**Background**

Schools and clubs that teach programming to pupils of ten and up need a modular robot kit with two grabbing arms. The robot drives up to a cup or a ball, closes its arms round it, pushes it along the floor and lets go. Pupils build it, take it apart and build other shapes from the same pieces.

**Goals**

- Handle objects 50 to 80 mm across and up to 100 g, slid on the floor, not lifted. The open arms leave at least 110 mm between their tips.
- Press with at least 1.5 N at each tip. Nothing breaks when one arm is blocked or held by a child.
- Reach 0.6 m/s on fresh cells and turn on the spot with an object.
- Run for 1.5 hours on one set of cells at an average of 7 W.
- Show the program's state by lights at front and back.
- Use few kinds of structural piece, on one common pitch, joined and parted many times with a screwdriver and a small spanner.

**Constraints**

- 5,000 kits a year. It is a middle-priced product: cost matters, but pieces must survive several classes.
- Built up with its arms open, it fits a storage box of 280 x 190 x 160 mm.
- Mass 650 g with cells.
- Supply: AA cells, 9 V nominal. They come out only with a tool. One switch stops everything.
- Dry rooms, smooth hard floors. Pupils lift the robot by any side of its upper body.
- EN 71-1 and EN 62115 apply.
- The maker is a small educational firm with an assembly bench. It buys from moulders, sheet-metal and machine shops, printing bureaus, circuit-board houses, rubber shops and catalogue suppliers.

## Design

## What the brief loads

At about 0.7 kg (estimated, to be weighed), each of four wheels carries 0.7 × 9.81 / 4 = 1.72 N. Driving straight is easy. The hard cases are turning on the spot, one arm blocked while the other is free, and a pupil lifting the robot by one side.

## One joint for every shape

| Choice | Options | Decision |
|---|---|---|
| Structure | moulded body; folded sheet; flat plates with separate joints | Plates and joints. A moulded body builds one robot only, and folded sheet fixes its angles. |
| Travel | two driven wheels and a castor; four driven wheels | Four. The castor saves two gearmotors, 58 g, but a swivelling one flips round and spoils the heading when the robot backs off an object. |
| Arm drive | a servo for each arm; one servo with two rods | One. A second 40 g servo adds to a tight mass, and one crank keeps the arms in step. |
| Arm hinge | knuckles and pin; thin flexing web | Web: one moulding, no pin to lose. |

The module is 16 mm. A plate of n modules measures 16n - 2 mm, is 1.6 mm thick and has 2.2 mm holes on an 8 mm grid and on its centre lines. A clip of two leaves grips one or two plate edges. Four pegs locate them and one M3 screw runs into a brass insert. Clips come straight, at 135° and at 90°, coloured by angle. The robot uses 13, 30 and 13 of them.

Ribs in the outer leaf fill the gap between the plate edges. They stop 0.2 to 0.3 mm short of the inner leaf, so two plates are squeezed even when 10% thin. With a single plate the ribs land and limit the tilt.

## Turning within the motors' rating

The wheels stand 107 mm apart lengthwise and 132 mm across. With four rubber tyres at a friction of 0.9, each passes 1.55 N. Balancing the arms of 66 and 53.5 mm puts 0.97 N along each wheel, or 0.97 × 0.030 = 0.029 N m. The gearmotor is rated at 0.025.

So only the front wheels have rubber tyres. The rear ones are hard polypropylene and slide sideways, and the robot turns about its front axle. I estimate 0.024 N m at a front wheel with the object, still to be tested. That leaves almost no margin.

The motors turn at 300 rpm at 9 V, so 60 mm wheels give π × 0.060 × 5 = 0.94 m/s unloaded.

## Arms that grip and give way

Each arm hangs on two polypropylene hinges, 32 mm apart in height. The web is 0.4 mm thick and 1.5 mm long. Swinging 45° strains its skin by 0.4 × 0.785 / (2 × 1.5) = 10%, so it takes a set. The rods drive the arms both ways, so the set does no harm.

A lever runs back from each arm to a push rod. The servo lies on its side between two posts, level with the levers, and its double crank of 21 mm radius works one rod above its shaft and one below.

The servo stalls at 0.4 N m. At the ends of its travel the rod's arm about the shaft is 13 mm, so a single blocked arm would see 0.4 / 0.013 = 31 N. At the lever's first free row of holes that makes 31 × 38 / 3.16 = 370 MPa, about where FR4 breaks. A servo saver that gives way at 0.16 N m cuts this to 12 N and about 145 MPa.

In a grip, each rod gets half the torque. At the crank's full radius that is 0.08 / 0.021 = 3.8 N. The lever's arm is at least 33 mm and the tip stands 77 mm from its hinge, so each tip presses with at least 3.8 × 33 / 77 = 1.6 N.

The arms' plates end 25 mm above the floor, level with the middle of a 50 mm ball. A bent clip on each arm's lower edge therefore reaches inward and down to about 15 mm.

## The frame between the wheels

The deck carries the gearmotors below and the servo shelf above. A narrow base runs under it from the front plate to the battery case. The case is also the rear column: it is screwed to the base below and to the roof above, and the roof carries the mudguards and the controller.

Windows in deck, base, roof, shelf and case save mass. The base's window also lets a screwdriver reach two of the three screws under the shelf's standoffs; the third lies beside the base.

## Materials and processes at 5,000 kits

| Pieces | Material | Process, and what it asks |
|---|---|---|
| Plates, deck, base, roof, shelf, posts | FR4 | drilled and routed by the board house; eleven flat outlines, no moulds |
| Clip leaves | polycarbonate | injection moulding; pegs and screw share one pull |
| Hinges, rims, rear wheels | polypropylene | injection moulding; the melt must run across the hinge's web |
| Lever lugs | acetal | injection moulding; a side pin cores the ear |
| Motor mounts, battery case, lid | ABS | injection moulding; slides for the cross holes of mount and case |
| Tyres | natural rubber | pressed and cured |
| Lamp caps | silicone | pressed and cured |
| Lamp boards, controller | FR4 | etched and populated |

Moulded plates would need eleven tools. The clips repay theirs, at 65,000 to 150,000 of each leaf a year.

Bought parts are the gearmotors, servo, saver, ball links, threaded rods, battery holder, cells, switch, standoffs, inserts, screws, nuts, ties and connectors.

## Power, leads and the stop

Six lithium AA cells feed the controller through a 2 A resettable fuse and two MOSFETs, which also block reversed cells. The slide switch opens these MOSFETs and with them every drive. It stands in the middle of the controller and is reached from above, between the leads. Each motor has its own bridge, limited to 1 A, and its own fuse. New cells give up to 10.8 V, so the bridges bear 18 V, and the controller lets them pass on no more than the motors' 9 V. A converter holds the servo at 6 V while the cells sag. The controller watches the servo's current and stops closing when the arms grip.

The servo's plug belongs to another series than the lamps', so 6 V can't reach a lamp. Each motor's lead is tied to its can. The front leads are also tied under the top plate, above the linkage. No lead crosses a moving joint.

## Building and servicing

1. Clip the skirts to the deck, fit the standoffs and gearmotors, then base and battery case.
2. Screw on the servo bracket and servo, set the servo to its open end, and fit the saver and rods.
3. Hang the arms on the front plate, clip it to the base and bolt the rods to the lugs.
4. Build the upper body aside, screw it to the battery case and close the two nose clips.
5. Load the cells, close the lid, fit the wheels and plug in the leads.

To change cells, unplug the lead, undo two screws and draw the holder out.

## Check against the brief

| Target | Verdict |
|---|---|
| Objects 50 to 80 mm, 110 mm opening | Opening met, about 125 mm. The hold on a 50 mm ball is to be tested. |
| 1.5 N at each tip | Missed at the servo's rated 0.13 N m: 1.6 × 0.13 / 0.16 = 1.3 N, before the hinges' stiffness. Servo and saver must both bear 0.16 N m plus what the hinges are measured to take, which loads the levers more |
| One arm blocked | To be tested: the lever bears its 145 MPa, to be worked out again for the stiffer saver, but a child's pull on the arm also loads the thin hinges, and the saver doesn't limit that. The one clip at the lever's root takes 12 × 49 = 590 N mm, and its strength is still to be worked out |
| 0.6 m/s | Met by calculation: 0.94 m/s unloaded at 9 V. Driving straight takes about 0.8 A. That would cost 1 V in alkaline cells and costs less in lithium ones, so at least 0.94 × 8 / 9 = 0.84 is left, less a little for the load |
| Turning with an object | To be tested: 0.024 of 0.025 N m |
| 1.5 hours at 7 W | Met by calculation: even at 7.8 V, midway from 9 to 6.6 V, it needs 7 / 7.8 × 1.5 = 1.35 Ah. Alkaline cells give only about 1 at this current, so the cells are lithium, of a nominal 3 Ah. They cost more. They also hold back a stall less, so the current through the 3 A battery plug is to be checked |
| Lights front and back | Met: two at each end |
| Few kinds of piece, hand tools | Met for the clips: one pitch, three angles. The two cable ties on the top plate must be cut at a rebuild, and the clips' wear and the hinges' flex life are to be tested. The plates have eleven outlines, five of them for this robot alone: does the buyer call that few? |
| 280 x 190 x 160 mm | Met: about 240 x 164 x 144 over the leads |
| 650 g | Missed: about 700 g. Cells with holder take 104 g and the gearmotors 117 g. The lithium cells already save 6 × 8 = 48 g against alkaline ones; will the buyer accept about 700 g? |
| Cells only with a tool | Lid met, two screws. The case's inner window is 49 mm high against a 50.3 mm cell, which alone would hardly stop prying. A bar 12 mm wide across its middle keeps the cells from tilting out, for 0.6 g. Prying at the bar is to be tested. |
| One switch stops everything | Met: the slide switch cuts the supply of every drive. It sits on the upper side, 18 mm from the nearest plug and clear of the leads |
| Lifting by any side | To be tested: held by one mudguard, the roof sees about 6.9 × 69.5 / 6.5 = 74 MPa, a fifth of what breaks FR4. The mudguard hangs on one clip, which must be calculated for 6.9 × 57 = 390 N mm |
| EN 71-1, EN 62115 | To be tested |
| Middle price | Not costed: bought parts, moulds and assembly are to be added up |

The weak spots are the turning margin, the mass, and arms without hard stops: only the controller limits their travel. Either stops are added, or a sum must show that the saver spares levers and hinges when the servo overruns.

The model below doesn't have the stronger servo and saver yet. They, the arms' stops, the clips' strength, the costing, the check of the battery plug's current and the open tests hold up its release; the mass and the number of plate outlines wait for the buyer's answer.

design.py (build123d, millimetres) builds the pieces and their assembly, and ends with product, the parts list, where each made piece names the folder of its shop programs. Its other words: bodies: what moves as one, the first standing still; joins: how the copies of a body hold; joints: a tree, each at 0 in the pose drawn; flexible: thin and springy; loops: pins that close a linkage; rolls: how it runs on the floor; cables: drawn only; order: each copy with the way it comes from, and how far; show: about six seconds of the product at work; along: threaded on before the wire is fixed; flexes: a piece that bends as the hinge; limbs: a latch, tab or flap that bends as part of its piece; yearly: how many are made in a year; spec: the ratings, loads, sizes and flows of such a product; turn: leaves its place by turning; drives: what moves each axis; tools: tool points with their payload. Part 1 of 2:

FILE: design.py
"""Kit robot with two grabbing jaws: perforated plates, joined edge to edge by two-leaf clips."""
from collections import defaultdict, namedtuple
from math import acos, asin, atan2, cos, degrees, hypot, radians, sin, tan

from build123d import *


# Plates
MODULE = 16
GRID = MODULE / 2
PLATE_T = 1.6
PLATE_HOLE = 2.2
PLATE_EDGE = 3  # from the outer holes to the edge
PLATE_CORNER, WINDOW_CORNER = 1.5, 2
M2_CLEAR, M2_5_CLEAR, M3_CLEAR = 2.2, 2.7, 3.2

# Clips: bend; from the corner to the pegs; outer and inner radius; screw seat; top and foot radius of the dome
Clip = namedtuple("Clip", "name bend reach outer inner seat dome foot")
STRAIGHT = Clip("Straight", 0, 5, 0, 0, -2.3, 5.4, 5.5)
OBTUSE = Clip("Obtuse", 45, 5.3, 9, 8, -1.2, 6.5, 5.3)
SQUARE = Clip("Square", 90, 6.2, 6, 2, -0.2, 7.8, 4.1)
CLIP_W = 15.5
LEAF_T = 2.5
LEAF_LAP = 3.2  # beyond the pegs
LEAF_CORNER, LEAF_ROUND = 2.5, 0.9
PEG_D, PEG_H = 2, 1.3
RIB_PLAY = 0.3  # to the plate's edge
RIB_SHORT = {STRAIGHT: 0.25, OBTUSE: 0.1, SQUARE: 0.1}  # two plates, even 10% thin, are squeezed before the ribs land; with one plate, the ribs land and keep the leaves square
RIB_FROM = 1.8  # from the screw, so that they back the floor under its head
HEAD_BORE = 6  # the screw is tightened to 0.15 N m, which puts 15 MPa on the floor of this bore
DOME_R, DOME_ROUND = 3.5, 1.2
INSERT_D, INSERT_L, INSERT_BOSS = 4, 4, 8

# Jaws
JAW_ANGLE = 38  # root plates, forward of the front plate
JAW_SHUT = 45  # from there until the tips meet
HINGE_LEVELS = (8, -24)
BEND_LEVELS = (24, -16)
TIP_LEVELS = {-1: (24, -16), 1: (0,)}  # the tips pass between each other
LEVER_LEVEL = 24
HINGE_REACH, HINGE_W = 7.5, 15
WEB_T, WEB_LAND, WEB_RAMP = 0.4, 1.5, 1.5
LUG_W, LUG_STRAIGHT, LUG_ARM = 14, 5, 10
LUG_EAR_R, LUG_EAR_T, LUG_GAP = 3.5, 2.4, 4.5
LUG_EAR_FOOT, LUG_ROUND = (4.2, 11), 0.6  # the ear spreads to its root between these
LUG_DROP = 1.5  # of the ear below the lever's middle, so that the ball's screw passes under the fender's clip

# Chassis
BASE_Z = 22
AXLES = (27.5, 134.5)
DECK_GAP = 20  # standoffs between base and deck
DECK_W, DECK_FRONT, DECK_REAR = 94, 8, 127.5
SKIRT_Y = 80.5
DECK_SLOT, DECK_SLOTS = (12, 6), ((32, 17), (20, 97.5))
DECK_WINDOWS = ((0, 52, 32, 38), (-10, 79, 15, 8), (15, 83, 14, 16),  # middle and size: between the screws,
                *[(x, 58, 12, 50) for x in (-34, 34)])  # and outside the front motors' mounts
BASE_W, BASE_REAR, BASE_WINDOW, BASE_WINDOW_Y = 40, 152, (32, 84), 72
BASE_TAIL_W, BASE_TAPER_Y = 25, 124  # it narrows under the battery case
BASE_POSTS = [(x, y) for x in (-9, 9) for y in (24, 120)]
MOTOR_X = 27  # inner face of the gearboxes
MOUNT_W, MOUNT_T, MOUNT_LOW, MOUNT_BOSS_H = 28, 2.4, 14, 5.5
MOUNT_CHAMFER = 9  # of its lower corners
MOUNT_SCREW = (9, 4.5)  # along and inward
NUT_AF, NUT_H, NUT_COLLAR = 5, 2, 0.75  # the gearmotors' lock nuts, M2.5
STANDOFF_AF, WASHER_D, WASHER_T = 5.5, 7, 0.5
TRAP_AF, TRAP_WALL, TRAP_FLOOR = NUT_AF + 0.2, 1.2, 1.6
SEMS_L = 6  # screws with a captive wave washer
BUSH_D, BUSH_H, BUSH_HOLE, BUSH_SHANK = 5.6, 4, 4.2, 1.5  # broaching standoffs, pressed into a plate

# Wheels
TYRE_R, TYRE_W, TYRE_SHOULDER = 30, 32, 5
TYRE_WALL, TYRE_SIDE, TYRE_INSIDE = 1, 1.2, 4.5  # under the grooves; side wall; inside radius
TREAD_DEEP, TREAD_BLOCKS, TREAD_GROOVE = 1, 20, 3
WHEEL_X = 66
RIM_R, RIM_WALL, RIM_WEB, WHEEL_DRAFT = 21, 1, 1.2, 0.6
RIM_RIBS, RIM_RIB_W, RIM_RIB_H = 16, 1, 1
BEAD_W, BEAD_H, BEAD_GRIP = 2.2, 1.5, 0.8
HUB_R, HUB_BORE, HUB_SEAT, HUB_FLOOR, HUB_PLAY = 4.1, 5.4, 8, 1.5, 0.25
HARD_TREAD, HARD_WALL, HARD_OPEN = 2, 1, 14  # the rear wheels are hard, and open at this depth inboard
SPOKES, SPOKE_T, SPOKE_H, WINDOW_D, WINDOW_R = 6, 1, 6, 8, 13

# TT gearmotor: shaft 5.4 with two flats, two holes of 3.1, 17.5 apart
TT_L, TT_W, TT_T = 70, 22.5, 18.8
TT_SHAFT, TT_FLAT, TT_OUT = 5.4, 3.7, 9
TT_HX, TT_HY, TT_LUG, TT_PEG, TT_PEG_HOLE = 20.5, 17.5, 14.3, 11, 4.5
TT_END = TT_LUG + 2.7 - TT_L
CAN_D, CAN_FLAT = 20.2, 15.1
TAB_X, TAB_L, TAB_SPAN = TT_END + 5, 2.2, 8

# Standard servo: ear holes 49.5 x 10, spline 5.9 with 25 teeth
SERVO_L, SERVO_W, SERVO_EARS, SERVO_EAR_T = 40.4, 20, 54.5, 2.5
SERVO_HX, SERVO_HY, SERVO_HOLE = 49.5, 10, 4.4
SERVO_UP, SERVO_DOWN, SERVO_AXIS = 10, 26.7, 10.1
SERVO_COLLAR, SPLINE_D, SPLINE_H, SPLINE_TEETH = 1.6, 5.9, 3.8, 25
SPLINE_TOP = SERVO_UP + SERVO_COLLAR + SPLINE_H
SERVO_MID = SERVO_AXIS - SERVO_L / 2
SERVO_LEAD = 4 - SERVO_DOWN
SERVO_Y = 60.5  # seat of the ears
SAVER_D, SAVER_CORE, SAVER_CAM = 15, 9, (8, 2.4)  # the horn is a servo saver: a coil spring holds the arm on a V cam of the hub
SAVER_COIL, SAVER_WIRE, SAVER_FITTED = 12, 1.1, 8
HORN_T, HORN_TOP, HORN_SEAT = 2, 19.6, 16.6
CRANK_R, CRANK_OPEN = 21, 33  # angle from upright with the jaws open
SHELF_GAP = 12  # standoffs between deck and shelf
SHELF_POSTS = [(-13, -2), (13, -2), (0, 10)]
SHELF_TAIL_W, SHELF_TAPER_Y, SHELF_WINDOW = 8, -8, (15, 9)  # it narrows behind the clips
POST_SPAN, POST_TOP, POST_PLAY = 3 * MODULE, 4.5, 0.2  # the posts locate the case

# Ball links, 4.8 ball with an M2 bore
BALL_D, BALL_SEAT, BALL_TOP, BALL_NECK = 4.8, 4, 2.6, 2.9
LINK_L, LINK_RING, LINK_T, LINK_SHANK, LINK_THREAD = 15, 7.2, 2.2, 4, 9
ROD_L = 25

# Holder for six AA cells (IEC R6: 14.5 x 50.5), three on each side of its floor
HOLDER_L, HOLDER_W, HOLDER_H, HOLDER_FLOOR = 58, 47, 30, 0.8
CELL_D, CELL_L, CELL_PITCH = 14.3, 50.3, 15.2

# Battery case between base and roof, with its lid at the rear
CASE_Y, CASE_WALL, CASE_PLAY, CASE_DRAFT, CASE_ROUND = 128.5, 1.2, 0.5, 1, 1
CASE_WINDOW, CASE_WINDOW_CORNER, CASE_BAR = (39, 49), 4, 12  # in its floor; the holder lies on the rim that is left, and a bar across the middle keeps the cells from tilting out
CASE_SCREW = (8, 17.5)  # across, and from the front face
CASE_NOTCH, LEAD_AT = (3, 7), (10, 11)  # for the holder's leads, and where they leave its end
LID_SCREW, LID_BOSS_L, LID_LIP, LID_LIP_T, LID_PLAY = 35, 6.5, 1, 1.2, 0.25

# Lamps; heights from the clip's pegs
EYE_X = 3 * GRID
LAMP_W, LAMP_TOP = 14, 14.2
LAMP_LED, LAMP_HEADER = 10.5, 5
CAP_W, CAP_H, CAP_FROM, CAP_ROUND = 17.5, 12.2, 3.4, 2
CAP_DEEP, CAP_WALL, CAP_LIP, CAP_GRIP = 9, 1.5, 0.8, 0.2
NOTCH_Y, NOTCH_R, NOTCH_DEEP = 11, 1.2, 0.6  # in the board's edges, for the cap
HEADER_PITCH, HEADER_BACK, HEADER_PIN, HEADER_HOLE, HEADER_OUT = 2.54, 1.5, 0.64, 1, 6
LAMP_PLUG_L = 11

# Controller, on four standoffs over the roof
ROOF, CONTROLLER = (3, 4), (4, 3)  # modules
CONTROLLER_T = 1.2
ROOF_CLIP_Y, CONTROLLER_Y = GRID, -2  # of the side clips and the controller, from the roof's middle
ROOF_WINDOW = (30, 27)
CONTROLLER_HOLES = [(s * x, y) for s in (-1, 1) for x, y in ((16, -18.5), (12.5, 18.5))]  # it fits one way round

# Its sockets, JST PH, EH and XH: ways, pitch, length, front and back of the pins, height, mated height, hole
Socket = namedtuple("Socket", "name ways pitch long front back high mated hole")
MOTOR_SOCKET = Socket("Motor", 2, 2, 5.9, 2.8, 1.7, 6, 8, 0.75)
PORT_SOCKET = Socket("Port", 3, 2, 7.9, 2.8, 1.7, 6, 8, 0.75)
SERVO_SOCKET = Socket("Servo", 3, 2.5, 10, 2.2, 1.6, 6, 8.1, 0.95)  # a series of its own: no lamp's plug goes onto the servo's 6 V
BATTERY_SOCKET = Socket("Battery", 2, 2.5, 7.4, 3.4, 2.35, 7, 9.8, 1)
SOCKET_WALL, SOCKET_FLOOR = 0.5, 1.5
SOCKET_X = 26
SERVO_SOCKET_X = SOCKET_X - 1  # it is longer, and ends in line with the lamps' ports
SOCKET_Y = {"eye": -19.2, "supply": -13, "front": -6.7, "rear": -0.9, "tail": 19.5}
SOCKETS = {
    "battery": (BATTERY_SOCKET, -SOCKET_X, SOCKET_Y["supply"]),
    "servo": (SERVO_SOCKET, SERVO_SOCKET_X, SOCKET_Y["supply"]),
    **{f"{side} {use}": (kind, s * SOCKET_X, SOCKET_Y[use]) for s, side in ((-1, "left"), (1, "right"))
       for use, kind in (("eye", PORT_SOCKET), ("front", MOTOR_SOCKET), ("rear", MOTOR_SOCKET), ("tail", PORT_SOCKET))},
}

# Slide switch in the controller's middle: body, knob, pitch and holes of its pins
SWITCH, SWITCH_KNOB, SWITCH_PITCH, SWITCH_HOLE = (8.6, 4.4, 4.7), (2, 2, 4), 2.5, 0.9

# Leads, and their ties: strap width and thickness, head
WIRE_D, WIRE_PITCH, WIRE_BEND = 1.2, 1.3, 4
MOTOR_TIE, MOTOR_TIE_X = (2.5, 1, (5, 4.7, 3.6)), -42
PLATE_TIE, PLATE_TIE_AT = (1.8, 0.8, (3.4, 3.4, 2.6)), (MODULE, -3 * GRID / 2)  # between two holes of the top plate, over the linkage's front
LEAD_RISE = 60  # angle at which the front motors' leads come up to that tie

UP = (Align.CENTER, Align.CENTER, Align.MIN)
DOWN = (Align.CENTER, Align.CENTER, Align.MAX)


def span(modules):
    """From a plate's middle to its outer holes."""
    return (modules * MODULE - GRID) / 2


def size(modules):
    return 2 * (span(modules) + PLATE_EDGE)


def row(count, pitch):
    return [(k - (count - 1) / 2) * pitch for k in range(count)]


# Levels and ends that follow from the chain of plates
HALF_T = PLATE_T / 2
SLANT = sin(radians(OBTUSE.bend))
NOSE_RISE = 2 * (span(2) + OBTUSE.reach) * SLANT
BACK_DROP = 2 * (span(1) + OBTUSE.reach) * SLANT
FRONT_Z = BASE_Z + SQUARE.reach + span(4)  # middle of the front plate and of the jaws
DECK_Z = BASE_Z + PLATE_T + DECK_GAP
SHELF_Z = DECK_Z + PLATE_T + SHELF_GAP
SERVO_Z = FRONT_Z + LEVER_LEVEL - LUG_DROP
TOP_Z = FRONT_Z + span(4) + OBTUSE.reach + NOSE_RISE
ROOF_Z = TOP_Z - BACK_DROP
ROOF_Y = NOSE_RISE + 2 * span(3) + 3 * OBTUSE.reach + BACK_DROP + span(ROOF[1])
CASE_SPAN = (ROOF_Z - BASE_Z) / 2 - HALF_T  # from the case's middle to the ends of its bosses
CASE_DEEP = CASE_WALL + HOLDER_H + LID_PLAY + LID_LIP
CASE_ROOM = (HOLDER_W + 2 * CASE_PLAY, HOLDER_L + 2 * CASE_PLAY)
CASE_MOUTH = tuple(v + 2 * (CASE_DEEP - CASE_WALL) * tan(radians(CASE_DRAFT)) for v in CASE_ROOM)
CASE_HOLES = [(x, CASE_Y + CASE_SCREW[1]) for x in row(2, 2 * CASE_SCREW[0])]
SHELF_Y = SERVO_Y + HALF_T + SQUARE.reach + span(2)
POST_MID = SERVO_Z - SHELF_Z - SQUARE.reach
MOUNT_TOP = DECK_Z - HALF_T - TYRE_R
SHAFT_END = MOTOR_X + TT_T + TT_OUT - WHEEL_X  # from the wheel's middle
MOUNT_Y = (AXLES[0] + TT_HX, AXLES[1] - TT_HX)
MOUNT_HOLES = [(s * (MOTOR_X - MOUNT_SCREW[1]), y + k * MOUNT_SCREW[0]) for s in (-1, 1) for y in MOUNT_Y for k in (-1, 1)]
SHELF_HOLES = [(SERVO_MID + x, SHELF_Y + y) for x, y in SHELF_POSTS]
PEGS = row(2, GRID)


# ---------------------------------------------------------------- plates, FR4 from the board house

def perforated(across, along):
    """A plate of the kit: holes on the 8 mm grid and on both centre lines."""
    with BuildPart() as plate:
        with BuildSketch():
            RectangleRounded(size(across), size(along), PLATE_CORNER)
            with Locations(*[(x, y) for x in [0, *row(2 * across, GRID)] for y in [0, *row(2 * along, GRID)]]):
                Circle(PLATE_HOLE / 2, mode=Mode.SUBTRACT)
        extrude(amount=PLATE_T)
    return plate.part


def make_plate_1x2():
    return perforated(1, 2)


def make_plate_1x3():
    return perforated(1, 3)


def make_plate_1x4():
    return perforated(1, 4)


def make_plate_2x2():
    return perforated(2, 2)


def make_plate_2x4():
    return perforated(2, 4)


def make_plate_3x4():
    return perforated(3, 4)


def make_deck():
    """Carries the motors below and the servo above; x and y are the robot's."""
    with BuildPart() as deck:
        with BuildSketch():
            with Locations((0, (DECK_FRONT + DECK_REAR) / 2)):
                RectangleRounded(DECK_W, DECK_REAR - DECK_FRONT, PLATE_CORNER)
            with Locations(*[(s * (DECK_W / 2 - PLATE_EDGE), SKIRT_Y + GRID / 2 + k * GRID) for s in (-1, 1) for k in range(-9, 6)]):
                Circle(PLATE_HOLE / 2, mode=Mode.SUBTRACT)
            with Locations(*[(s * x, y) for s in (-1, 1) for x, y in DECK_SLOTS]):
                SlotOverall(*DECK_SLOT, mode=Mode.SUBTRACT)  # for leads
            for x, y, wide, long in DECK_WINDOWS:
                with Locations((x, y)):
                    RectangleRounded(wide, long, WINDOW_CORNER, mode=Mode.SUBTRACT)
            with Locations(*BASE_POSTS, *MOUNT_HOLES, *SHELF_HOLES):
                Circle(M3_CLEAR / 2, mode=Mode.SUBTRACT)
        extrude(amount=PLATE_T)
    return deck.part


def make_base():
    # The keel from the front plate to the battery case; x and y are the robot's
    side = [(BASE_W / 2, SQUARE.reach - PLATE_EDGE), (BASE_W / 2, BASE_TAPER_Y), (BASE_TAIL_W / 2, BASE_REAR)]
    with BuildPart() as base:
        with BuildSketch() as outline:
            Polygon(*side, *[(-x, y) for x, y in side[::-1]], align=None)
            fillet(outline.vertices(), PLATE_CORNER)
            with Locations(*[(x, SQUARE.reach) for x in row(4, GRID)]):
                Circle(PLATE_HOLE / 2, mode=Mode.SUBTRACT)
            with Locations(*BASE_POSTS, *CASE_HOLES):
                Circle(M3_CLEAR / 2, mode=Mode.SUBTRACT)
            with Locations((0, BASE_WINDOW_Y)):  # the servo's shelf is unscrewed from below, through here
                RectangleRounded(*BASE_WINDOW, WINDOW_CORNER, mode=Mode.SUBTRACT)
        extrude(amount=PLATE_T)
    return base.part


def make_roof():
    # Takes the clips of the back and the mudguards, lies on the battery case and carries the controller
    across, along = ROOF
    with BuildPart() as roof:
        with BuildSketch():
            RectangleRounded(size(across), size(along), PLATE_CORNER)
            with Locations(*[(x, -span(along)) for x in row(2 * across, GRID)],
                           *[(s * span(across), y) for s in (-1, 1) for y in row(2 * along, GRID)[2:]]):
                Circle(PLATE_HOLE / 2, mode=Mode.SUBTRACT)
            with Locations(*[(x, y - ROOF_Y) for x, y in CASE_HOLES]):
                Circle(M3_CLEAR / 2, mode=Mode.SUBTRACT)
            with Locations((0, CONTROLLER_Y)):
                RectangleRounded(*ROOF_WINDOW, WINDOW_CORNER, mode=Mode.SUBTRACT)
                with Locations(*CONTROLLER_HOLES):
                    Circle(BUSH_HOLE / 2, mode=Mode.SUBTRACT)
        extrude(amount=PLATE_T)
    return roof.part


def make_servo_shelf():
    # Stands on three standoffs and carries the servo's posts
    side = [(size(4) / 2, -size(2) / 2), (size(4) / 2, SHELF_TAPER_Y), (SHELF_TAIL_W / 2, size(2) / 2)]
    with BuildPart() as shelf:
        with BuildSketch() as outline:
            Polygon(*side, *[(-x, y) for x, y in side[::-1]], align=None)
            fillet(outline.vertices(), PLATE_CORNER)
            RectangleRounded(*SHELF_WINDOW, WINDOW_CORNER, mode=Mode.SUBTRACT)
            with Locations(*[(x, -span(2)) for x in row(8, GRID)]):
                Circle(PLATE_HOLE / 2, mode=Mode.SUBTRACT)
            with Locations(*SHELF_POSTS):
                Circle(M3_CLEAR / 2, mode=Mode.SUBTRACT)
        extrude(amount=PLATE_T)
    return shelf.part


POST_HOLES = [((SERVO_HX - POST_SPAN) / 2, POST_MID + y) for y in row(2, SERVO_HY)]


def make_servo_post():
    # Takes one ear of the servo; the origin lies between the clip's pegs
    half, top = size(1) / 2, POST_MID + SERVO_HY / 2 + POST_TOP
    side, low = (SERVO_L - POST_SPAN) / 2 + POST_PLAY, POST_MID - SERVO_W / 2 - POST_PLAY
    with BuildPart() as post:
        with BuildSketch() as outline:
            Polygon((-half, -PLATE_EDGE), (half, -PLATE_EDGE), (half, top), (side, top), (side, low), (-half, low), align=None)
            fillet(outline.vertices(), 1)
            with Locations(*[(x, 0) for x in PEGS]):
                Circle(PLATE_HOLE / 2, mode=Mode.SUBTRACT)
            with Locations(*POST_HOLES):
                Circle(BUSH_HOLE / 2, mode=Mode.SUBTRACT)
        extrude(amount=PLATE_T)
    return post.part


def make_controller():
    # The bare board; it carries nothing but its own parts
    with BuildPart() as board:
        with BuildSketch():
            RectangleRounded(size(CONTROLLER[0]), size(CONTROLLER[1]), PLATE_CORNER)
            with Locations(*CONTROLLER_HOLES):
                Circle(M3_CLEAR / 2, mode=Mode.SUBTRACT)
            for kind, x, y in SOCKETS.values():
                with Locations(*[(x + p, y) for p in row(kind.ways, kind.pitch)]):
                    Circle(kind.hole / 2, mode=Mode.SUBTRACT)
            with GridLocations(SWITCH_PITCH, 1, 3, 1):
                Circle(SWITCH_HOLE / 2, mode=Mode.SUBTRACT)
        extrude(amount=CONTROLLER_T)
    return board.part


NOTCHES = [(s * (LAMP_W / 2 + NOTCH_R - NOTCH_DEEP), NOTCH_Y) for s in (-1, 1)]


def make_lamp_board():
    # The bare board; the origin lies between the clip's pegs
    with BuildPart() as board:
        with BuildSketch():
            with Locations((0, (LAMP_TOP - PLATE_EDGE) / 2)):
                RectangleRounded(LAMP_W, LAMP_TOP + PLATE_EDGE, PLATE_CORNER)
            with Locations(*[(x, 0) for x in PEGS]):
                Circle(PLATE_HOLE / 2, mode=Mode.SUBTRACT)
            with Locations(*[(x, LAMP_HEADER) for x in row(3, HEADER_PITCH)]):
                Circle(HEADER_HOLE / 2, mode=Mode.SUBTRACT)
            with Locations(*NOTCHES):
                Circle(NOTCH_R, mode=Mode.SUBTRACT)
        extrude(amount=PLATE_T)
    return board.part


# ---------------------------------------------------------------- clips: the screw is the z axis, the plates' middle planes meet in x

def on_leg(bend, along, off, side=1):
    """(y, z) of a point `along` a leg from the corner and `off` its middle plane, toward the hollow side."""
    half = radians(bend / 2)
    return side * (along * cos(half) - off * sin(half)), along * sin(half) + off * cos(half)


def leaf_body(kind, face, radius):
    """A leaf with round corners and edges; face is 1 on the hollow side of the bend and -1 outside."""
    end, gap, half = kind.reach + LEAF_LAP, kind.reach - PLATE_EDGE - RIB_PLAY * (face < 0), radians(kind.bend / 2)
    near, far = face * HALF_T, face * (HALF_T + LEAF_T)
    points = [on_leg(kind.bend, end, far, -1), on_leg(kind.bend, end, near, -1), on_leg(kind.bend, end, near), on_leg(kind.bend, end, far)]
    if kind.bend:
        points[2:2] = [on_leg(kind.bend, gap, near, side) for side in (-1, 1)]
        points.append((0, far / cos(half)))
    with BuildPart() as leaf:
        with BuildSketch(Plane.YZ) as section:
            Polygon(*points[::face], align=None)
            if kind.bend:
                fillet(section.vertices().sort_by_distance((0, far / cos(half), 0))[0], radius)
        extrude(amount=CLIP_W / 2, both=True)
        fillet([e for e in leaf.edges().filter_by(GeomType.LINE) if abs(e.length - LEAF_T) < 1e-4], LEAF_CORNER)
        bed = [e for f in leaf.faces().filter_by(GeomType.PLANE) if f.normal_at().Z * face < -0.5 and f.area > 3 * CLIP_W for e in f.edges()]
        show = [f for f in leaf.faces() if f.normal_at().Z * face > 0.5 and not any(e in bed for e in f.edges())]
        rim = [e for f in show for e in f.edges()]
        fillet([e for e in rim if rim.count(e) == 1], LEAF_ROUND)
    return leaf.part


def head_leaf(kind):
    """The outer leaf: the screw's counterbore, and two ribs that close the gap between the plates' edges out to the clip's sides."""
    gap, top = kind.reach - PLATE_EDGE - RIB_PLAY, HALF_T - RIB_SHORT[kind]
    body = leaf_body(kind, -1, kind.outer)
    with BuildPart() as leaf:
        add(body)
        with BuildSketch(Plane.YZ.offset(RIB_FROM), Plane.YZ.offset(-CLIP_W / 2)):
            Polygon(*[on_leg(kind.bend, gap, off, side) for off, side in ((-HALF_T, -1), (-HALF_T, 1), (top, 1), (top, -1))], align=None)
        extrude(amount=CLIP_W / 2 - RIB_FROM)
        with Locations((0, 0, kind.seat)):
            Cylinder(HEAD_BORE / 2, 2 * LEAF_T, align=DOWN, mode=Mode.SUBTRACT)
            Cylinder(M3_CLEAR / 2, 2 * LEAF_T, align=UP, mode=Mode.SUBTRACT)
    return leaf.part


def peg(kind, side):
    """Stands square on its leg; in a bent clip one flank follows the screw, so that it leaves mould and plate that way."""
    foot = Plane((0, *on_leg(kind.bend, kind.reach, HALF_T, side)), x_dir=(1, 0, 0), z_dir=(0, *on_leg(kind.bend, 0, -1, side)))
    with BuildPart() as pin:
        with BuildSketch(foot) as root:
            Circle(PEG_D / 2)
        extrude(amount=PEG_H)
        if kind.bend:
            extrude(root.sketch, amount=2 * PEG_H, dir=(0, 0, -1), mode=Mode.INTERSECT)
        else:
            chamfer(pin.edges().group_by(Axis.Z)[0], 0.3)
    return pin.part


def nut_leaf(kind):
    """The inner leaf: a dome for the threaded insert, and four pegs for the plates' holes."""
    half = radians(kind.bend / 2)
    valley = (HALF_T + LEAF_T + kind.inner) / cos(half) - kind.inner
    body, pegs = leaf_body(kind, 1, kind.inner), [peg(kind, side) for side in (-1, 1)]
    with BuildPart() as leaf:
        add(body)
        with BuildSketch(Plane.XZ) as dome:
            Polygon((0, valley - 0.2), (kind.foot, valley - 0.2), (DOME_R, kind.dome), (0, kind.dome), align=None)
            fillet(dome.vertices().group_by(Axis.Y)[-1].sort_by(Axis.X)[-1], DOME_ROUND)
        knob = revolve(axis=Axis.Z, mode=Mode.PRIVATE)
        add(knob)
        fillet([e for e in leaf.edges() if all(part.shell().distance_to(e @ 0.5) < 1e-3 for part in (body, knob))], DOME_ROUND)
        with Locations(*[(x, 0, 0) for x in PEGS]):
            add(pegs)
        with Locations((0, 0, kind.dome)):
            Cylinder(INSERT_D / 2, INSERT_L, align=DOWN, mode=Mode.SUBTRACT)
            Cylinder(M3_CLEAR / 2, kind.dome, align=DOWN, mode=Mode.SUBTRACT)
    return leaf.part


def make_straight_head_leaf():
    return head_leaf(STRAIGHT)


def make_straight_nut_leaf():
    return nut_leaf(STRAIGHT)


def make_obtuse_head_leaf():
    return head_leaf(OBTUSE)


def make_obtuse_nut_leaf():
    return nut_leaf(OBTUSE)


def make_square_head_leaf():
    return head_leaf(SQUARE)


def make_square_nut_leaf():
    return nut_leaf(SQUARE)


# ---------------------------------------------------------------- other mouldings

def make_living_hinge():
    """Two tongues for straight clips and a thin web along x, moulded at the open jaw's angle."""
    steps = [(WEB_LAND / 2, WEB_T / 2), (WEB_LAND / 2 + WEB_RAMP, HALF_T), (HINGE_REACH + PLATE_EDGE, HALF_T)]
    half = radians(JAW_ANGLE / 2)
    lower, upper = ([*[on_leg(JAW_ANGLE, a, face * t, -1) for a, t in steps[::-1]], (0, face * WEB_T / 2 / cos(half)),
                     *[on_leg(JAW_ANGLE, a, face * t) for a, t in steps]] for face in (-1, 1))
    with BuildPart() as hinge:
        with BuildSketch(Plane.YZ):
            Polygon(*lower, *upper[::-1], align=None)
        extrude(amount=HINGE_W / 2, both=True)
        with BuildSketch():  # the pegs' holes run along the pull
            with GridLocations(GRID, 2 * HINGE_REACH * cos(half), 2, 2):
                SlotOverall(PEG_D * cos(half) + PLATE_T * sin(half) + 0.1, PLATE_HOLE, rotation=90)
        extrude(amount=HINGE_REACH, mode=Mode.SUBTRACT)
    return hinge.part


LUG_PIN = (LUG_STRAIGHT + LUG_ARM * SLANT, LUG_ARM * SLANT)


def make_lever_lug():
    """A bent tongue for the lever's clip, with an ear for the ball link; the origin lies between the pegs."""
    mitre, wall = HALF_T * tan(radians(OBTUSE.bend / 2)), (LUG_ARM - LUG_GAP) * SLANT

    def tangent(foot, way):
        """Where a line from foot touches the ear's round end."""
        y, z = foot[0] - LUG_PIN[0], foot[1] - LUG_PIN[1]
        turn = atan2(z, y) + way * acos(LUG_EAR_R / hypot(y, z))
        return LUG_PIN[0] + LUG_EAR_R * cos(turn), LUG_PIN[1] + LUG_EAR_R * sin(turn)

    near, far = (LUG_EAR_FOOT[0], HALF_T), (LUG_EAR_FOOT[1], -HALF_T)
    with BuildPart() as lug:
        with BuildSketch(Plane.YZ):
            Polygon((-PLATE_EDGE, -HALF_T), (LUG_STRAIGHT + mitre, -HALF_T), (LUG_STRAIGHT + wall + HALF_T * SLANT, wall - HALF_T * SLANT),
                    (LUG_STRAIGHT + wall - HALF_T * SLANT, wall + HALF_T * SLANT), (LUG_STRAIGHT - mitre, HALF_T), (-PLATE_EDGE, HALF_T), align=None)
        extrude(amount=LUG_W / 2, both=True)
        with BuildSketch(Plane.YZ.offset(-LUG_DROP)):
            Polygon(near, (near[0], -HALF_T), far, tangent(far, 1), tangent(near, -1), align=None)
            with Locations(LUG_PIN):
                Circle(LUG_EAR_R)
                Circle(M2_CLEAR / 2, mode=Mode.SUBTRACT)
        extrude(amount=LUG_EAR_T / 2, both=True)
        flanks = lug.edges().filter_by(GeomType.LINE).filter_by(lambda e: abs(abs(e.center().X + LUG_DROP) - LUG_EAR_T / 2) < 1e-6)
        fillet([e for e in flanks if abs(e.length - PLATE_T) < 1e-6 and e.center().Z > HALF_T], LUG_ROUND)
        with Locations(*[(x, 0, 0) for x in PEGS]):
            Cylinder(PLATE_HOLE / 2, 2 * PLATE_T, mode=Mode.SUBTRACT)
    return lug.part


MOUNT_SEATS = [Location((s * MOUNT_SCREW[0], MOUNT_TOP, -MOUNT_SCREW[1]), (-90, 0, 0)) for s in (-1, 1)]


def make_motor_mount():
    # The gearbox lies on z = 0 with its nuts in closed hexagons; the deck lies on y = MOUNT_TOP and is screwed into two inserts
    along, inward = MOUNT_SCREW
    with BuildPart() as bosses:
        with BuildSketch(Plane.XZ.offset(-MOUNT_TOP)):
            with Locations(*[(x, -inward) for x in row(2, 2 * along)]):
                Circle(INSERT_BOSS / 2)
                Rectangle(INSERT_BOSS, inward - MOUNT_T, align=(Align.CENTER, Align.MIN))
        extrude(amount=MOUNT_BOSS_H)
        split(bisect_by=Plane((0, MOUNT_TOP - MOUNT_BOSS_H, -inward), z_dir=(0, 1, tan(radians(2)))), keep=Keep.TOP)  # draft
    with BuildPart() as mount:
        with BuildSketch() as outline:
            with Locations((0, (MOUNT_TOP - MOUNT_LOW) / 2)):
                Rectangle(MOUNT_W, MOUNT_TOP + MOUNT_LOW)
            chamfer(outline.vertices().group_by(Axis.Y)[0], MOUNT_CHAMFER)
            fillet([v for v in outline.vertices() if v.Y < 0], PLATE_CORNER)
        extrude(amount=-MOUNT_T)
        with BuildSketch(Plane.XY.offset(-MOUNT_T)):
            with GridLocations(1, TT_HY, 1, 2):
                RegularPolygon(TRAP_AF / 2 + TRAP_WALL, 6, major_radius=False)
            with Locations((0, MOUNT_TOP)):  # the upper trap ties both bosses together
                Rectangle(2 * along, MOUNT_BOSS_H, align=(Align.CENTER, Align.MAX))
        extrude(amount=MOUNT_T - inward)
        add(bosses.part)
        back = mount.faces().filter_by(Axis.Z).filter_by(lambda f: abs(f.center().Z + MOUNT_T) < 1e-6)
        rim = outline.sketch.face().outer_wire()
        fillet([e for e in back.edges() if rim.distance_to((e.center().X, e.center().Y, 0)) > 0.9], MOUNT_T / 4)  # the roots of traps and bosses
        with BuildSketch(Plane.XY.offset(-TRAP_FLOOR)):
            with GridLocations(1, TT_HY, 1, 2):
                RegularPolygon(TRAP_AF / 2, 6, major_radius=False)
        extrude(amount=-inward, mode=Mode.SUBTRACT)
        with GridLocations(1, TT_HY, 1, 2):
            Cylinder(M2_5_CLEAR / 2, 2 * MOUNT_T, mode=Mode.SUBTRACT)
        with GridLocations(2 * (TT_HX - TT_PEG), 1, 2, 1):  # the gearbox's peg, either way round
            Cylinder(TT_PEG_HOLE / 2, 2 * MOUNT_T, mode=Mode.SUBTRACT)
        with Locations(*MOUNT_SEATS):
            Cylinder(INSERT_D / 2, MOUNT_BOSS_H, align=DOWN, mode=Mode.SUBTRACT)
    return mount.part


def wheel_centre(barrel):
    """Hub, web and spokes inside a barrel, whose section runs from the web's outer face round to its inner one. The axle is z, pointing outward."""
    nose, floor, web, draft = SHAFT_END - HUB_SEAT, SHAFT_END + HUB_FLOOR, RIM_WEB / 2, tan(radians(1))
    with BuildPart() as centre:
        with BuildSketch(Plane.XZ) as section:
            Polygon(*barrel[::-1], (HUB_BORE / 2 + 0.3, web), (HUB_BORE / 2, floor), (0, floor), (0, nose), (HUB_R, nose), (HUB_R - draft * nose, -web), align=None)
            fillet([v for v in section.vertices() if abs(abs(v.Y) - web) < 1e-6], 0.6)
        revolve(axis=Axis.Z)
        with BuildSketch(Plane.XY.offset(web)):
            with PolarLocations((HUB_R + RIM_R - 1) / 2, SPOKES):
                Rectangle(RIM_R - 1 - HUB_R, SPOKE_T + 0.2)
        extrude(amount=SPOKE_H, taper=1)
        with PolarLocations(WINDOW_R, SPOKES, start_angle=180 / SPOKES):
            Cylinder(WINDOW_D / 2, 2 * RIM_WEB, mode=Mode.SUBTRACT)
        with BuildSketch(Plane.XY.offset(nose)):  # takes the TT shaft: 5.4 with flats 3.7 apart
            Circle((TT_SHAFT + HUB_PLAY) / 2)
            Rectangle(TT_FLAT + HUB_PLAY, 2 * TT_SHAFT, mode=Mode.INTERSECT)
        extrude(amount=HUB_SEAT, taper=0.6, mode=Mode.SUBTRACT)
        chamfer(centre.faces().sort_by(Axis.Z)[0].inner_wires()[0].edges(), 0.4)
        Cylinder(1.2, TYRE_W, mode=Mode.SUBTRACT)
    return centre.part


WHEEL_SLOPE = tan(radians(WHEEL_DRAFT))


def make_rim():
    # Of a front wheel; the tyre's beads lie at both ends of a ring of ribs
    half, land, inside = TYRE_W / 2, TYRE_W / 2 - BEAD_W, RIM_R - RIM_WALL
    side = [(inside - WHEEL_SLOPE * half, RIM_WEB / 2), (inside, half), (RIM_R, half)]
    centre = wheel_centre([*side, (RIM_R + WHEEL_SLOPE * half, 0), *[(r, -z) for r, z in side[::-1]]])
    with BuildPart() as rim:
        add(centre)
        with BuildSketch():
            with PolarLocations(RIM_R + RIM_RIB_H / 4, RIM_RIBS):
                Rectangle(3 * RIM_RIB_H / 2, RIM_RIB_W)
        extrude(amount=land, both=True, taper=WHEEL_DRAFT)
    return rim.part


def make_rear_wheel():
    """Rim and tread in one hard piece, with the tyre's outline: it slides sideways in a turn, which the front tyres drive."""
    half, inside, slope = TYRE_W / 2, RIM_R - RIM_WALL, WHEEL_SLOPE
    low, root, hollow = inside - slope * half, TYRE_R - TREAD_DEEP, TYRE_R - HARD_TREAD
    with BuildPart() as grooves:
        for s in (-1, 1):
            with BuildSketch(Plane.XY.offset(s)):
                with PolarLocations(root + TYRE_SHOULDER / 2, TREAD_BLOCKS, start_angle=s * 90 / TREAD_BLOCKS):
                    Rectangle(TYRE_SHOULDER, TREAD_GROOVE)
            extrude(amount=s * half, taper=-WHEEL_DRAFT)
    with BuildPart() as wheel:
        with BuildSketch(Plane.XZ) as section:
            Polygon((inside, -half), (TYRE_R - slope * half, -half), (TYRE_R, 0), (TYRE_R - slope * half, half), (inside, half), align=None)
            fillet([v for v in section.vertices() if v.X > root and abs(v.Y) > 1], TYRE_SHOULDER)
            with BuildSketch(mode=Mode.SUBTRACT) as room:
                Polygon((0, -half), (TYRE_R, -half), (TYRE_R, -HARD_OPEN), (hollow, -HARD_OPEN), (hollow - slope * TYRE_W, half - HARD_WALL),
                        (0, half - HARD_WALL), align=None)
                fillet(room.vertices().group_by(Axis.Y)[-1].sort_by(Axis.X)[-1], TYRE_SHOULDER - HARD_WALL)
        revolve(axis=Axis.Z)
        add(grooves.part, mode=Mode.SUBTRACT)
        add(wheel_centre([(low, RIM_WEB / 2), (inside, half), (inside + HARD_WALL, half), (low + HARD_WALL, -RIM_WEB / 2)]))
    return wheel.part


def make_tyre():
    """A hollow shell with two staggered rows of tread grooves."""
    half, root = TYRE_W / 2, TYRE_R - TREAD_DEEP
    with BuildPart() as grooves:
        for s in (-1, 1):
            with BuildSketch(Plane.XY.offset(s)):
                with PolarLocations(TYRE_R, TREAD_BLOCKS, start_angle=s * 90 / TREAD_BLOCKS):
                    Rectangle(2 * TYRE_SHOULDER, TREAD_GROOVE)
            extrude(amount=s * half)
        with BuildSketch(Plane.XZ) as carcass:
            Rectangle(root, TYRE_W + 0.4, align=(Align.MIN, Align.CENTER))
            fillet(carcass.vertices().group_by(Axis.X)[-1], TYRE_SHOULDER + 0.5)
        revolve(axis=Axis.Z, mode=Mode.SUBTRACT)
    with BuildPart() as tyre:
        with BuildSketch(Plane.XZ) as section:
            with Locations((RIM_R - BEAD_GRIP, 0)):
                Rectangle(TYRE_R - RIM_R + BEAD_GRIP, TYRE_W, align=(Align.MIN, Align.CENTER))
            fillet(section.vertices().group_by(Axis.X)[-1], TYRE_SHOULDER)
            RectangleRounded(2 * (root - TYRE_WALL), TYRE_W - 2 * TYRE_SIDE, TYRE_INSIDE, mode=Mode.SUBTRACT)
            for s in (-1, 1):  # the beads
                Polygon(*[(RIM_R - BEAD_GRIP + up, s * (half - inward)) for up, inward in (
                    (0, TYRE_SIDE), (0, BEAD_W), (BEAD_H, BEAD_W), (BEAD_H + BEAD_W - TYRE_SIDE, TYRE_SIDE))][::s], align=None)
        revolve(axis=Axis.Z)
        add(grooves.part, mode=Mode.SUBTRACT)
    return tyre.part


def make_lamp_cap():
    """In the lamp board's coordinates: a soft diffuser that is pushed down over the board and grips its edges."""
    mouth, deep = Plane((0, CAP_FROM, 0), x_dir=(-1, 0, 0), z_dir=(0, 1, 0)), LAMP_TOP - CAP_FROM
    with BuildPart() as cap:
        with BuildSketch(mouth):
            with Locations((0, CAP_DEEP / 2 - CAP_WALL)):
                RectangleRounded(CAP_W, CAP_DEEP, CAP_ROUND)
        extrude(amount=CAP_H, taper=1)
        fillet(cap.edges().group_by(Axis.Y)[-1], CAP_ROUND - 0.3)
        with BuildSketch(mouth):  # room for the light
            with Locations((0, (CAP_DEEP - 2 * CAP_WALL) / 2)):
                RectangleRounded(LAMP_W - 2 * CAP_LIP, CAP_DEEP - 2 * CAP_WALL - 0.6, 0.8)
        extrude(amount=deep, taper=1, mode=Mode.SUBTRACT)
        with BuildSketch(mouth):  # groove for the board
            with Locations((0, HALF_T)):
                Rectangle(LAMP_W - 2 * CAP_GRIP, PLATE_T - CAP_GRIP)
        extrude(amount=deep, mode=Mode.SUBTRACT)
        with BuildSketch():  # two beads snap into the board's notches
            with Locations(*NOTCHES):
                Circle(NOTCH_R)
            Rectangle(LAMP_W, 2 * LAMP_TOP, mode=Mode.INTERSECT)
        extrude(amount=PLATE_T)
        with BuildSketch(mouth):  # the header and its plug pass here
            with Locations((0, HALF_T / 2)):
                Rectangle(3 * HEADER_PITCH + 0.6, 2 * CAP_WALL, align=(Align.CENTER, Align.MAX))
        extrude(amount=CAP_H, mode=Mode.SUBTRACT)
    return cap.part


CASE_SEATS = [Location((x, s * CASE_SPAN, CASE_SCREW[1]), (-90 * s, 0, 0)) for s in (-1, 1) for x in row(2, 2 * CASE_SCREW[0])]
LID_SEATS = [Pos(0, y, CASE_DEEP) for y in row(2, 2 * LID_SCREW)]


def make_battery_case():
    # Open toward +z, and alike either way up; the bosses at its ends are screwed to base and roof
    outside, end = [v + 2 * CASE_WALL for v in CASE_MOUTH], CASE_ROOM[1] / 2 + CASE_WALL / 2
    with BuildPart() as ear:  # for a screw of the lid
        with BuildSketch(Plane.XY.offset(CASE_DEEP)):
            with Locations((0, LID_SCREW)):
                Circle(INSERT_BOSS / 2)
                Trapezoid(INSERT_BOSS + 2 * (LID_SCREW - end) * tan(radians(2)), LID_SCREW - end, 88, align=(Align.CENTER, Align.MAX))
        extrude(amount=-LID_BOSS_L)
        split(bisect_by=Plane((0, end, CASE_DEEP - LID_BOSS_L), z_dir=(0, -tan(radians(2)), 1)), keep=Keep.TOP)  # draft
    with BuildPart() as case:
        with BuildSketch(Plane.XY.offset(CASE_DEEP)):
            RectangleRounded(*outside, CASE_ROUND + CASE_WALL)
        extrude(amount=-CASE_DEEP, taper=CASE_DRAFT)
        fillet(case.faces().sort_by(Axis.Z)[0].edges(), CASE_WALL)
        with PolarLocations(0, 2):
            add(ear.part)
        fillet([e for e in case.edges(Select.NEW) if e.center().Z < CASE_DEEP - 1], CASE_WALL / 2)
        with Locations(*CASE_SEATS):
            Cone(INSERT_BOSS / 2 + 0.15, INSERT_BOSS / 2, CASE_SPAN - end, align=DOWN)
        fillet([e for e in case.edges(Select.NEW) if end + CASE_WALL / 2 < abs(e.center().Y) < end + 2 * CASE_WALL], CASE_WALL / 2)  # the bosses' roots
        with Locations(*CASE_SEATS):
            Cylinder(INSERT_D / 2, INSERT_L + 2, align=DOWN, mode=Mode.SUBTRACT)
        with BuildSketch(Plane.XY.offset(CASE_DEEP)):
            RectangleRounded(*CASE_MOUTH, CASE_ROUND)
        extrude(amount=CASE_WALL - CASE_DEEP, taper=CASE_DRAFT, mode=Mode.SUBTRACT)
        fillet(case.faces().filter_by(Axis.Z).sort_by(Axis.Z)[1].edges(), CASE_ROUND / 3)
        with BuildSketch():
            with GridLocations(1, (CASE_WINDOW[1] + CASE_BAR) / 2, 1, 2):  # above and below the bar
                RectangleRounded(CASE_WINDOW[0], (CASE_WINDOW[1] - CASE_BAR) / 2, CASE_WINDOW_CORNER)
        extrude(amount=CASE_WALL, mode=Mode.SUBTRACT)
        with Locations(*LID_SEATS):
            Cylinder(INSERT_D / 2, INSERT_L + 1, align=DOWN, mode=Mode.SUBTRACT)
        with BuildSketch(Plane.XZ.offset(-CASE_SPAN)):
            with Locations((LEAD_AT[0], CASE_DEEP)):
                SlotOverall(2 * CASE_NOTCH[1], CASE_NOTCH[0], rotation=90)
        notch = extrude(amount=CASE_SPAN - CASE_ROOM[1] / 2, mode=Mode.PRIVATE)
        with PolarLocations(0, 2):
            add(notch, mode=Mode.SUBTRACT)
    return case.part


def make_battery_lid():
    # Lies on the case's rim with z = 0; its lip enters the mouth and keeps the holder in
    lip = [v - 2 * LID_PLAY for v in CASE_MOUTH]
    with BuildPart() as lid:
        with BuildSketch() as outline:
            RectangleRounded(*[v + 2 * CASE_WALL for v in CASE_MOUTH], CASE_ROUND + CASE_WALL)
            SlotCenterToCenter(2 * LID_SCREW, INSERT_BOSS, rotation=90)
            fillet([v for v in outline.vertices() if abs(v.X) < INSERT_BOSS and abs(v.Y) < LID_SCREW - 1], CASE_ROUND)
            with GridLocations(1, 2 * LID_SCREW, 1, 2):
                Circle(M3_CLEAR / 2, mode=Mode.SUBTRACT)
        extrude(amount=CASE_WALL)
        with BuildSketch():
            RectangleRounded(*lip, CASE_ROUND)
            RectangleRounded(*[v - 2 * LID_LIP_T for v in lip], CASE_ROUND, mode=Mode.SUBTRACT)
        extrude(amount=-LID_LIP)
        chamfer(lid.faces().sort_by(Axis.Z)[0].outer_wire().edges(), 0.3)
    return lid.part



def make_pan_screw(d, length, head, high, point=0.0):
    with BuildPart() as screw:
        with BuildSketch(Plane.XZ):
            with BuildLine():
                tip = (0.1 * d, point) if point else (0.38 * d, 0.12 * d)
                Polyline((head / 2, 0.45 * high), (head / 2, 0), (d / 2, 0), (d / 2, tip[1] - length), (tip[0], -length), (0, -length), (0, high), (0.28 * head, high))
                RadiusArc((0.28 * head, high), (head / 2, 0.45 * high), 0.3 * head)
            make_face()
        revolve(axis=Axis.Z)
        with BuildSketch(Plane.XY.offset(high)):  # cross recess
            Rectangle(0.52 * head, 0.13 * head)
            Rectangle(0.13 * head, 0.52 * head)
        extrude(amount=-0.6 * high, mode=Mode.SUBTRACT)
    return screw.part


def make_sems_screw():
    """The origin lies under the captive wave washer, which is drawn pressed flat"""
    with BuildPart() as screw:
        with Locations((0, 0, WASHER_T)):
            add(make_pan_screw(3, SEMS_L, 5.6, 2.4))
        Cylinder(WASHER_D / 2, WASHER_T, align=UP)
    return screw.part


def make_broaching_standoff():
    """Stands on z = 0; its knurled shank cuts into the plate's hole."""
    with BuildPart() as standoff:
        Cylinder(BUSH_D / 2, BUSH_H, align=UP)
        Cylinder(BUSH_HOLE / 2 + 0.02, BUSH_SHANK, align=DOWN)
        chamfer(standoff.edges().group_by(Axis.Z)[0], 0.3)
        with Locations((0, 0, BUSH_H)):
            Hole(1.5)
    return standoff.part


def make_lock_nut(d, flats, high, collar):
    with BuildPart() as nut:
        Cylinder(0.585 * flats, high, align=UP)
        chamfer(nut.edges().filter_by(GeomType.CIRCLE), 0.07 * flats)
        with BuildSketch():
            RegularPolygon(flats / 2, 6, major_radius=False)
        extrude(amount=high, mode=Mode.INTERSECT)
        with Locations((0, 0, high)):
            Cone(0.475 * flats, 0.4 * flats, collar, align=UP)
        Cylinder(d / 2, high + collar, align=UP, mode=Mode.SUBTRACT)
    return nut.part


def make_standoff(length):
    with BuildPart() as standoff:
        Cylinder(0.59 * STANDOFF_AF, length, align=UP)
        chamfer(standoff.edges().filter_by(GeomType.CIRCLE), 0.08 * STANDOFF_AF)
        with BuildSketch():
            RegularPolygon(STANDOFF_AF / 2, 6, major_radius=False, rotation=30)
        extrude(amount=length, mode=Mode.INTERSECT)
        Cylinder(1.5, length, align=UP, mode=Mode.SUBTRACT)
    return standoff.part


def make_insert():
    with BuildPart() as insert:
        Cylinder(INSERT_D / 2, INSERT_L, align=DOWN)
        Cylinder(1.5, INSERT_L, align=DOWN, mode=Mode.SUBTRACT)
    return insert.part


def make_gearbox():
    with BuildPart() as box:
        with Locations((-7.5, 0, 0)):
            Box(37.6, TT_W, TT_T, align=UP)
        fillet(box.edges().filter_by(Axis.Z).group_by(Axis.X)[-1], 5)
        fillet(box.edges().filter_by(Axis.Z).group_by(Axis.X)[0], 1.5)
        chamfer(box.faces().sort_by(Axis.Z)[-1].edges() + box.faces().sort_by(Axis.Z)[0].edges(), 0.5)
        with Locations((TT_LUG - 3, 0, TT_T / 2)):
            Box(6, 5.4, 3)  # front lug
        with Locations((TT_LUG, 0, TT_T / 2)):
            Cylinder(2.7, 3)
            Cylinder(1.5, 4, mode=Mode.SUBTRACT)
        with Locations((0, 0, TT_T)):
            Cylinder(4.5, 0.8)  # ring round the shaft
        with Locations((-TT_PEG, 0, 0)):
            Cylinder(2, 2, align=DOWN)
        with Locations(*[(-16, y, TT_T / 2) for y in row(2, TT_W - 0.2)]):
            Box(2, 1.8, 3)  # hooks for the strap
        with Locations(*[(-TT_HX, y, 0) for y in row(2, TT_HY)]):
            Cylinder(1.55, 3 * TT_T, mode=Mode.SUBTRACT)
        Cylinder(TT_SHAFT / 2 + 0.1, 3 * TT_T, mode=Mode.SUBTRACT)
    return box.part


def make_motor():
    with BuildPart() as motor:
        with BuildSketch(Plane((-26.3, 0, TT_T / 2), x_dir=(0, 1, 0), z_dir=(1, 0, 0))):
            Circle(CAN_D / 2)
            Rectangle(2 * CAN_D, CAN_FLAT, mode=Mode.INTERSECT)
        extrude(amount=TT_END + 29.3)
        with Locations(Location((TT_END + 2.5, 0, TT_T / 2), (0, 90, 0))):
            Cylinder(5, 1)  # rear bearing
        with Locations(*[(TAB_X, y, 0) for y in row(2, TAB_SPAN)]):
            Box(TAB_L, 0.4, 2.5, align=UP)  # solder tabs
    return motor.part


def make_motor_strap():
    with BuildPart() as strap:
        with Locations(((TT_END + 1 - 14) / 2, 0, TT_T / 2)):
            Box(-15 - TT_END, TT_W + 1.8, 5.4)
        with Locations((TT_END + 32, 0, TT_T / 2)):
            Box(60, TT_W + 0.2, 6, mode=Mode.SUBTRACT)
        with Locations((-16, 0, TT_T / 2)):
            Box(2.4, TT_W + 4, 3.4, mode=Mode.SUBTRACT)
    return strap.part


def make_motor_tie():
    """In the gearmotor's coordinates: holds both wires to the can's flat, so that no pull reaches the tabs."""
    wide, thick, (head_l, head_w, head_h) = MOTOR_TIE
    with BuildPart() as tie:
        with BuildSketch(Plane((MOTOR_TIE_X, 0, TT_T / 2), x_dir=(0, 1, 0), z_dir=(1, 0, 0))) as loop:
            Circle(CAN_D / 2)
            with Locations((0, -WIRE_D / 2)):
                Rectangle(2 * CAN_D, CAN_FLAT + WIRE_D, mode=Mode.INTERSECT)
            bundle = loop.sketch_local
            offset(amount=thick)
            add(bundle, mode=Mode.SUBTRACT)
        extrude(amount=wide / 2, both=True)
        with Locations((MOTOR_TIE_X, 0, (TT_T + CAN_FLAT) / 2)):
            Box(head_w, head_l, head_h, align=UP)
    return tie.part


def make_plate_tie():
    """Goes through two holes of a plate whose underside is z = 0, and holds a lead under it."""
    wide, thick, head = PLATE_TIE
    inside = GRID - (PLATE_HOLE ** 2 - wide ** 2) ** 0.5
    with BuildPart() as tie:
        with BuildSketch(Plane.XZ):
            with Locations((0, (PLATE_T - WIRE_D) / 2)):
                RectangleRounded(inside + 2 * thick, PLATE_T + WIRE_D + 2 * thick, thick)
                Rectangle(inside, PLATE_T + WIRE_D, mode=Mode.SUBTRACT)
        extrude(amount=wide / 2, both=True)
        with Locations((0, 0, -WIRE_D)):
            Box(*head, align=DOWN)
    return tie.part

def make_motor_shaft():
    with BuildPart() as shaft:
        with BuildSketch():
            Circle(TT_SHAFT / 2)
            Rectangle(TT_FLAT, TT_SHAFT, mode=Mode.INTERSECT)
        extrude(amount=TT_T + TT_OUT)
        with Locations((0, 0, TT_T / 2)):
            Cylinder(TT_SHAFT / 2, TT_T - 1)  # round in its bearings
        with Locations((0, 0, TT_T + TT_OUT)):
            Cylinder(0.85, 7, align=DOWN, mode=Mode.SUBTRACT)  # for the wheel's screw
    return shaft.part


def make_servo_case():
    with BuildPart() as case:
        with Locations((SERVO_MID, 0, -SERVO_DOWN)):
            Box(SERVO_L, SERVO_W, SERVO_UP + SERVO_DOWN, align=UP)
        fillet(case.edges().filter_by(Axis.Z), 1)
        with BuildSketch(Plane.XY.offset(4.9), Plane.XY.offset(-17.5)):  # seams between lid, middle and floor
            with Locations((SERVO_MID, 0)):
                Rectangle(SERVO_L + 1, SERVO_W + 1)
                Rectangle(SERVO_L - 0.5, SERVO_W - 0.5, mode=Mode.SUBTRACT)
        extrude(amount=0.25, mode=Mode.SUBTRACT)
        with BuildSketch():
            with Locations((SERVO_MID, 0)):
                RectangleRounded(SERVO_EARS, SERVO_W, 1.6)
                with GridLocations(SERVO_HX, SERVO_HY, 2, 2):
                    Circle(SERVO_HOLE / 2, mode=Mode.SUBTRACT)
        extrude(amount=SERVO_EAR_T)
        with BuildSketch(Plane.XY.offset(SERVO_UP)):
            Circle(6.5)
            with Locations((-8, 0)):
                Circle(5)
        extrude(amount=SERVO_COLLAR)
        with Locations((0, 0, SERVO_UP + SERVO_COLLAR)):
            Hole(SPLINE_D / 2 + 0.1, 2)
        with Locations((SERVO_AXIS, 0, SERVO_LEAD)):
            Box(3, 4.5, 1.9, mode=Mode.SUBTRACT)  # where the lead comes out
    return case.part


def make_servo_output():
    with BuildPart() as output:
        with Locations((0, 0, SPLINE_TOP)):
            Cylinder(SPLINE_D / 2, SPLINE_H + 2, align=DOWN)
            Cylinder(1.5, SPLINE_H + 1.7, align=DOWN, mode=Mode.SUBTRACT)  # for the horn's screw
            with PolarLocations(SPLINE_D / 2, SPLINE_TEETH):
                Box(0.6, 0.3, SPLINE_H - 0.4, align=DOWN, mode=Mode.SUBTRACT)
    return output.part


SAVER_LOW = SERVO_UP + SERVO_COLLAR + 0.5
SAVER_MID = (SAVER_LOW + HORN_TOP - HORN_T) / 2  # where hub and arm meet


def saver_cam():
    with BuildPart() as cam:
        with BuildSketch(Plane.YZ):
            Polygon((-SAVER_CAM[0] / 2, SAVER_MID), (SAVER_CAM[0] / 2, SAVER_MID), (0, SAVER_MID + SAVER_CAM[1]), align=None)
        extrude(amount=SAVER_D, both=True)
    return cam.part


def make_saver_hub():
    cam = saver_cam()
    with BuildPart() as hub:
        add(cam)
        Cylinder(SAVER_D / 2, HORN_TOP, align=UP, mode=Mode.INTERSECT)
        with Locations((0, 0, SAVER_LOW)):
            Cylinder(SAVER_D / 2, SAVER_MID - SAVER_LOW, align=UP)
            Cylinder(SAVER_CORE / 2, HORN_TOP + SAVER_FITTED - SAVER_LOW, align=UP)
        with Locations((0, 0, HORN_TOP + SAVER_FITTED)):
            Cylinder(SAVER_COIL / 2 + 0.5, 1.2, align=UP)  # the spring's seat
        with BuildSketch(Plane.XY.offset(SPLINE_TOP)):  # takes the servo's spline
            Circle(SPLINE_D / 2)
            with PolarLocations(SPLINE_D / 2, SPLINE_TEETH):
                Rectangle(0.5, 0.28, mode=Mode.SUBTRACT)
        extrude(amount=-SPLINE_H, mode=Mode.SUBTRACT)
        with Locations((0, 0, HORN_SEAT)):
            Cylinder(WASHER_D / 2 + 0.2, HORN_TOP, align=UP, mode=Mode.SUBTRACT)
            Cylinder(M3_CLEAR / 2, HORN_SEAT, align=DOWN, mode=Mode.SUBTRACT)
    return hub.part


def make_saver_spring():
    """At its fitted length; it is 14 long when free, and presses with 33 N."""
    with BuildPart() as spring:
        with BuildSketch(Plane.XY.offset(HORN_TOP)):
            Circle(SAVER_COIL / 2)
            Circle(SAVER_COIL / 2 - SAVER_WIRE, mode=Mode.SUBTRACT)
        extrude(amount=SAVER_FITTED)
    return spring.part


def make_servo_horn():
    cam = saver_cam()
    with BuildPart() as horn:
        with BuildSketch(Plane.XY.offset(HORN_TOP)):
            Polygon((-2.8, -CRANK_R), (2.8, -CRANK_R), (5, 0), (2.8, CRANK_R), (-2.8, CRANK_R), (-5, 0), align=None)
            with GridLocations(1, 2 * CRANK_R, 1, 2):
                Circle(2.8)
            with Locations(*[(0, s * (CRANK_R - k * GRID / 2)) for s in (-1, 1) for k in range(3)]):
                Circle(M2_CLEAR / 2, mode=Mode.SUBTRACT)
        extrude(amount=-HORN_T)
        with Locations((0, 0, HORN_TOP)):
            Cylinder(SAVER_D / 2, HORN_TOP - SAVER_MID, align=DOWN)
            Cylinder(SAVER_CORE / 2 + 0.1, HORN_TOP, align=DOWN, mode=Mode.SUBTRACT)
        add(cam, mode=Mode.SUBTRACT)
    return horn.part


def make_link_ball():
    """The ball's middle is the origin; its collar points to -z."""
    with BuildPart() as ball:
        Sphere(BALL_D / 2)
        with Locations((0, 0, -BALL_SEAT)):
            Cylinder(BALL_NECK / 2, BALL_SEAT + BALL_TOP, align=UP)
            Cone(2.3, BALL_NECK / 2, 1, align=UP)
        Cylinder(1.03, 3 * BALL_SEAT, mode=Mode.SUBTRACT)
    return ball.part


def make_link_eye():
    """The ball's middle is the origin; the shank points to +x."""
    with BuildPart() as eye:
        Cylinder(LINK_RING / 2, LINK_T)
        with BuildSketch(Plane.XY):
            Polygon((0, 0), (LINK_L - LINK_THREAD, 0), (LINK_L - LINK_THREAD, LINK_SHANK / 2), (LINK_RING / 2 - 0.4, LINK_T / 2 - 0.1), (0, LINK_T / 2 - 0.1), align=None)
            with Locations((LINK_L - LINK_THREAD, 1)):
                Rectangle(LINK_THREAD, LINK_SHANK / 2 - 1, align=Align.MIN)
        revolve(axis=Axis.X)
        Sphere(BALL_D / 2 + 0.03, mode=Mode.SUBTRACT)
    return eye.part


def make_push_rod():
    with BuildPart() as rod:
        Cylinder(1, ROD_L, align=DOWN)
        chamfer(rod.edges().filter_by(GeomType.CIRCLE), 0.24)
    return rod.part


CELL_Z = (HOLDER_FLOOR + CELL_D) / 2
CELLS = [(y, side * CELL_Z, -side if k % 2 else side) for side in (-1, 1) for k, y in enumerate(row(3, CELL_PITCH))]  # neighbours point opposite ways
CONTACT_X = HOLDER_L / 2 - 1.9  # face of the contact plates


def make_holder_tray():
    """The origin is its middle; the leads leave at the +x end."""
    with BuildPart() as tray:
        with BuildSketch() as outline:
            RectangleRounded(HOLDER_L, HOLDER_W, 1)
        extrude(amount=HOLDER_H / 2)
        with Locations((0, 0, HOLDER_FLOOR / 2)):
            Box(HOLDER_L - 3, HOLDER_W - 2, HOLDER_H, align=UP, mode=Mode.SUBTRACT)
        with Locations(*[(x, y, HOLDER_FLOOR / 2) for x in row(2, 0.7 * HOLDER_L) for y in row(4, CELL_PITCH)]):
            Box(6, CELL_PITCH - CELL_D, CELL_D / 2 + 3, align=UP)  # ribs part the cells
            with Locations(Location((0, 0, CELL_D / 2 + 3), (0, 90, 0))):
                Cylinder(0.95, 6)  # and keep them in
        extrude(outline.sketch, amount=HOLDER_H / 2, mode=Mode.INTERSECT)
        with Locations((0, 0, CELL_Z + 1)):
            Box(HOLDER_L / 2, 2 * HOLDER_W, HOLDER_H, align=UP, mode=Mode.SUBTRACT)  # room for fingers
        mirror(about=Plane.XY)
        with Locations((CONTACT_X, -LEAD_AT[0], LEAD_AT[1])):
            Box(3, 1.5 * WIRE_D, 2.6 * WIRE_D, align=(Align.MIN, Align.CENTER, Align.CENTER), mode=Mode.SUBTRACT)  # the leads come out
    return tray.part
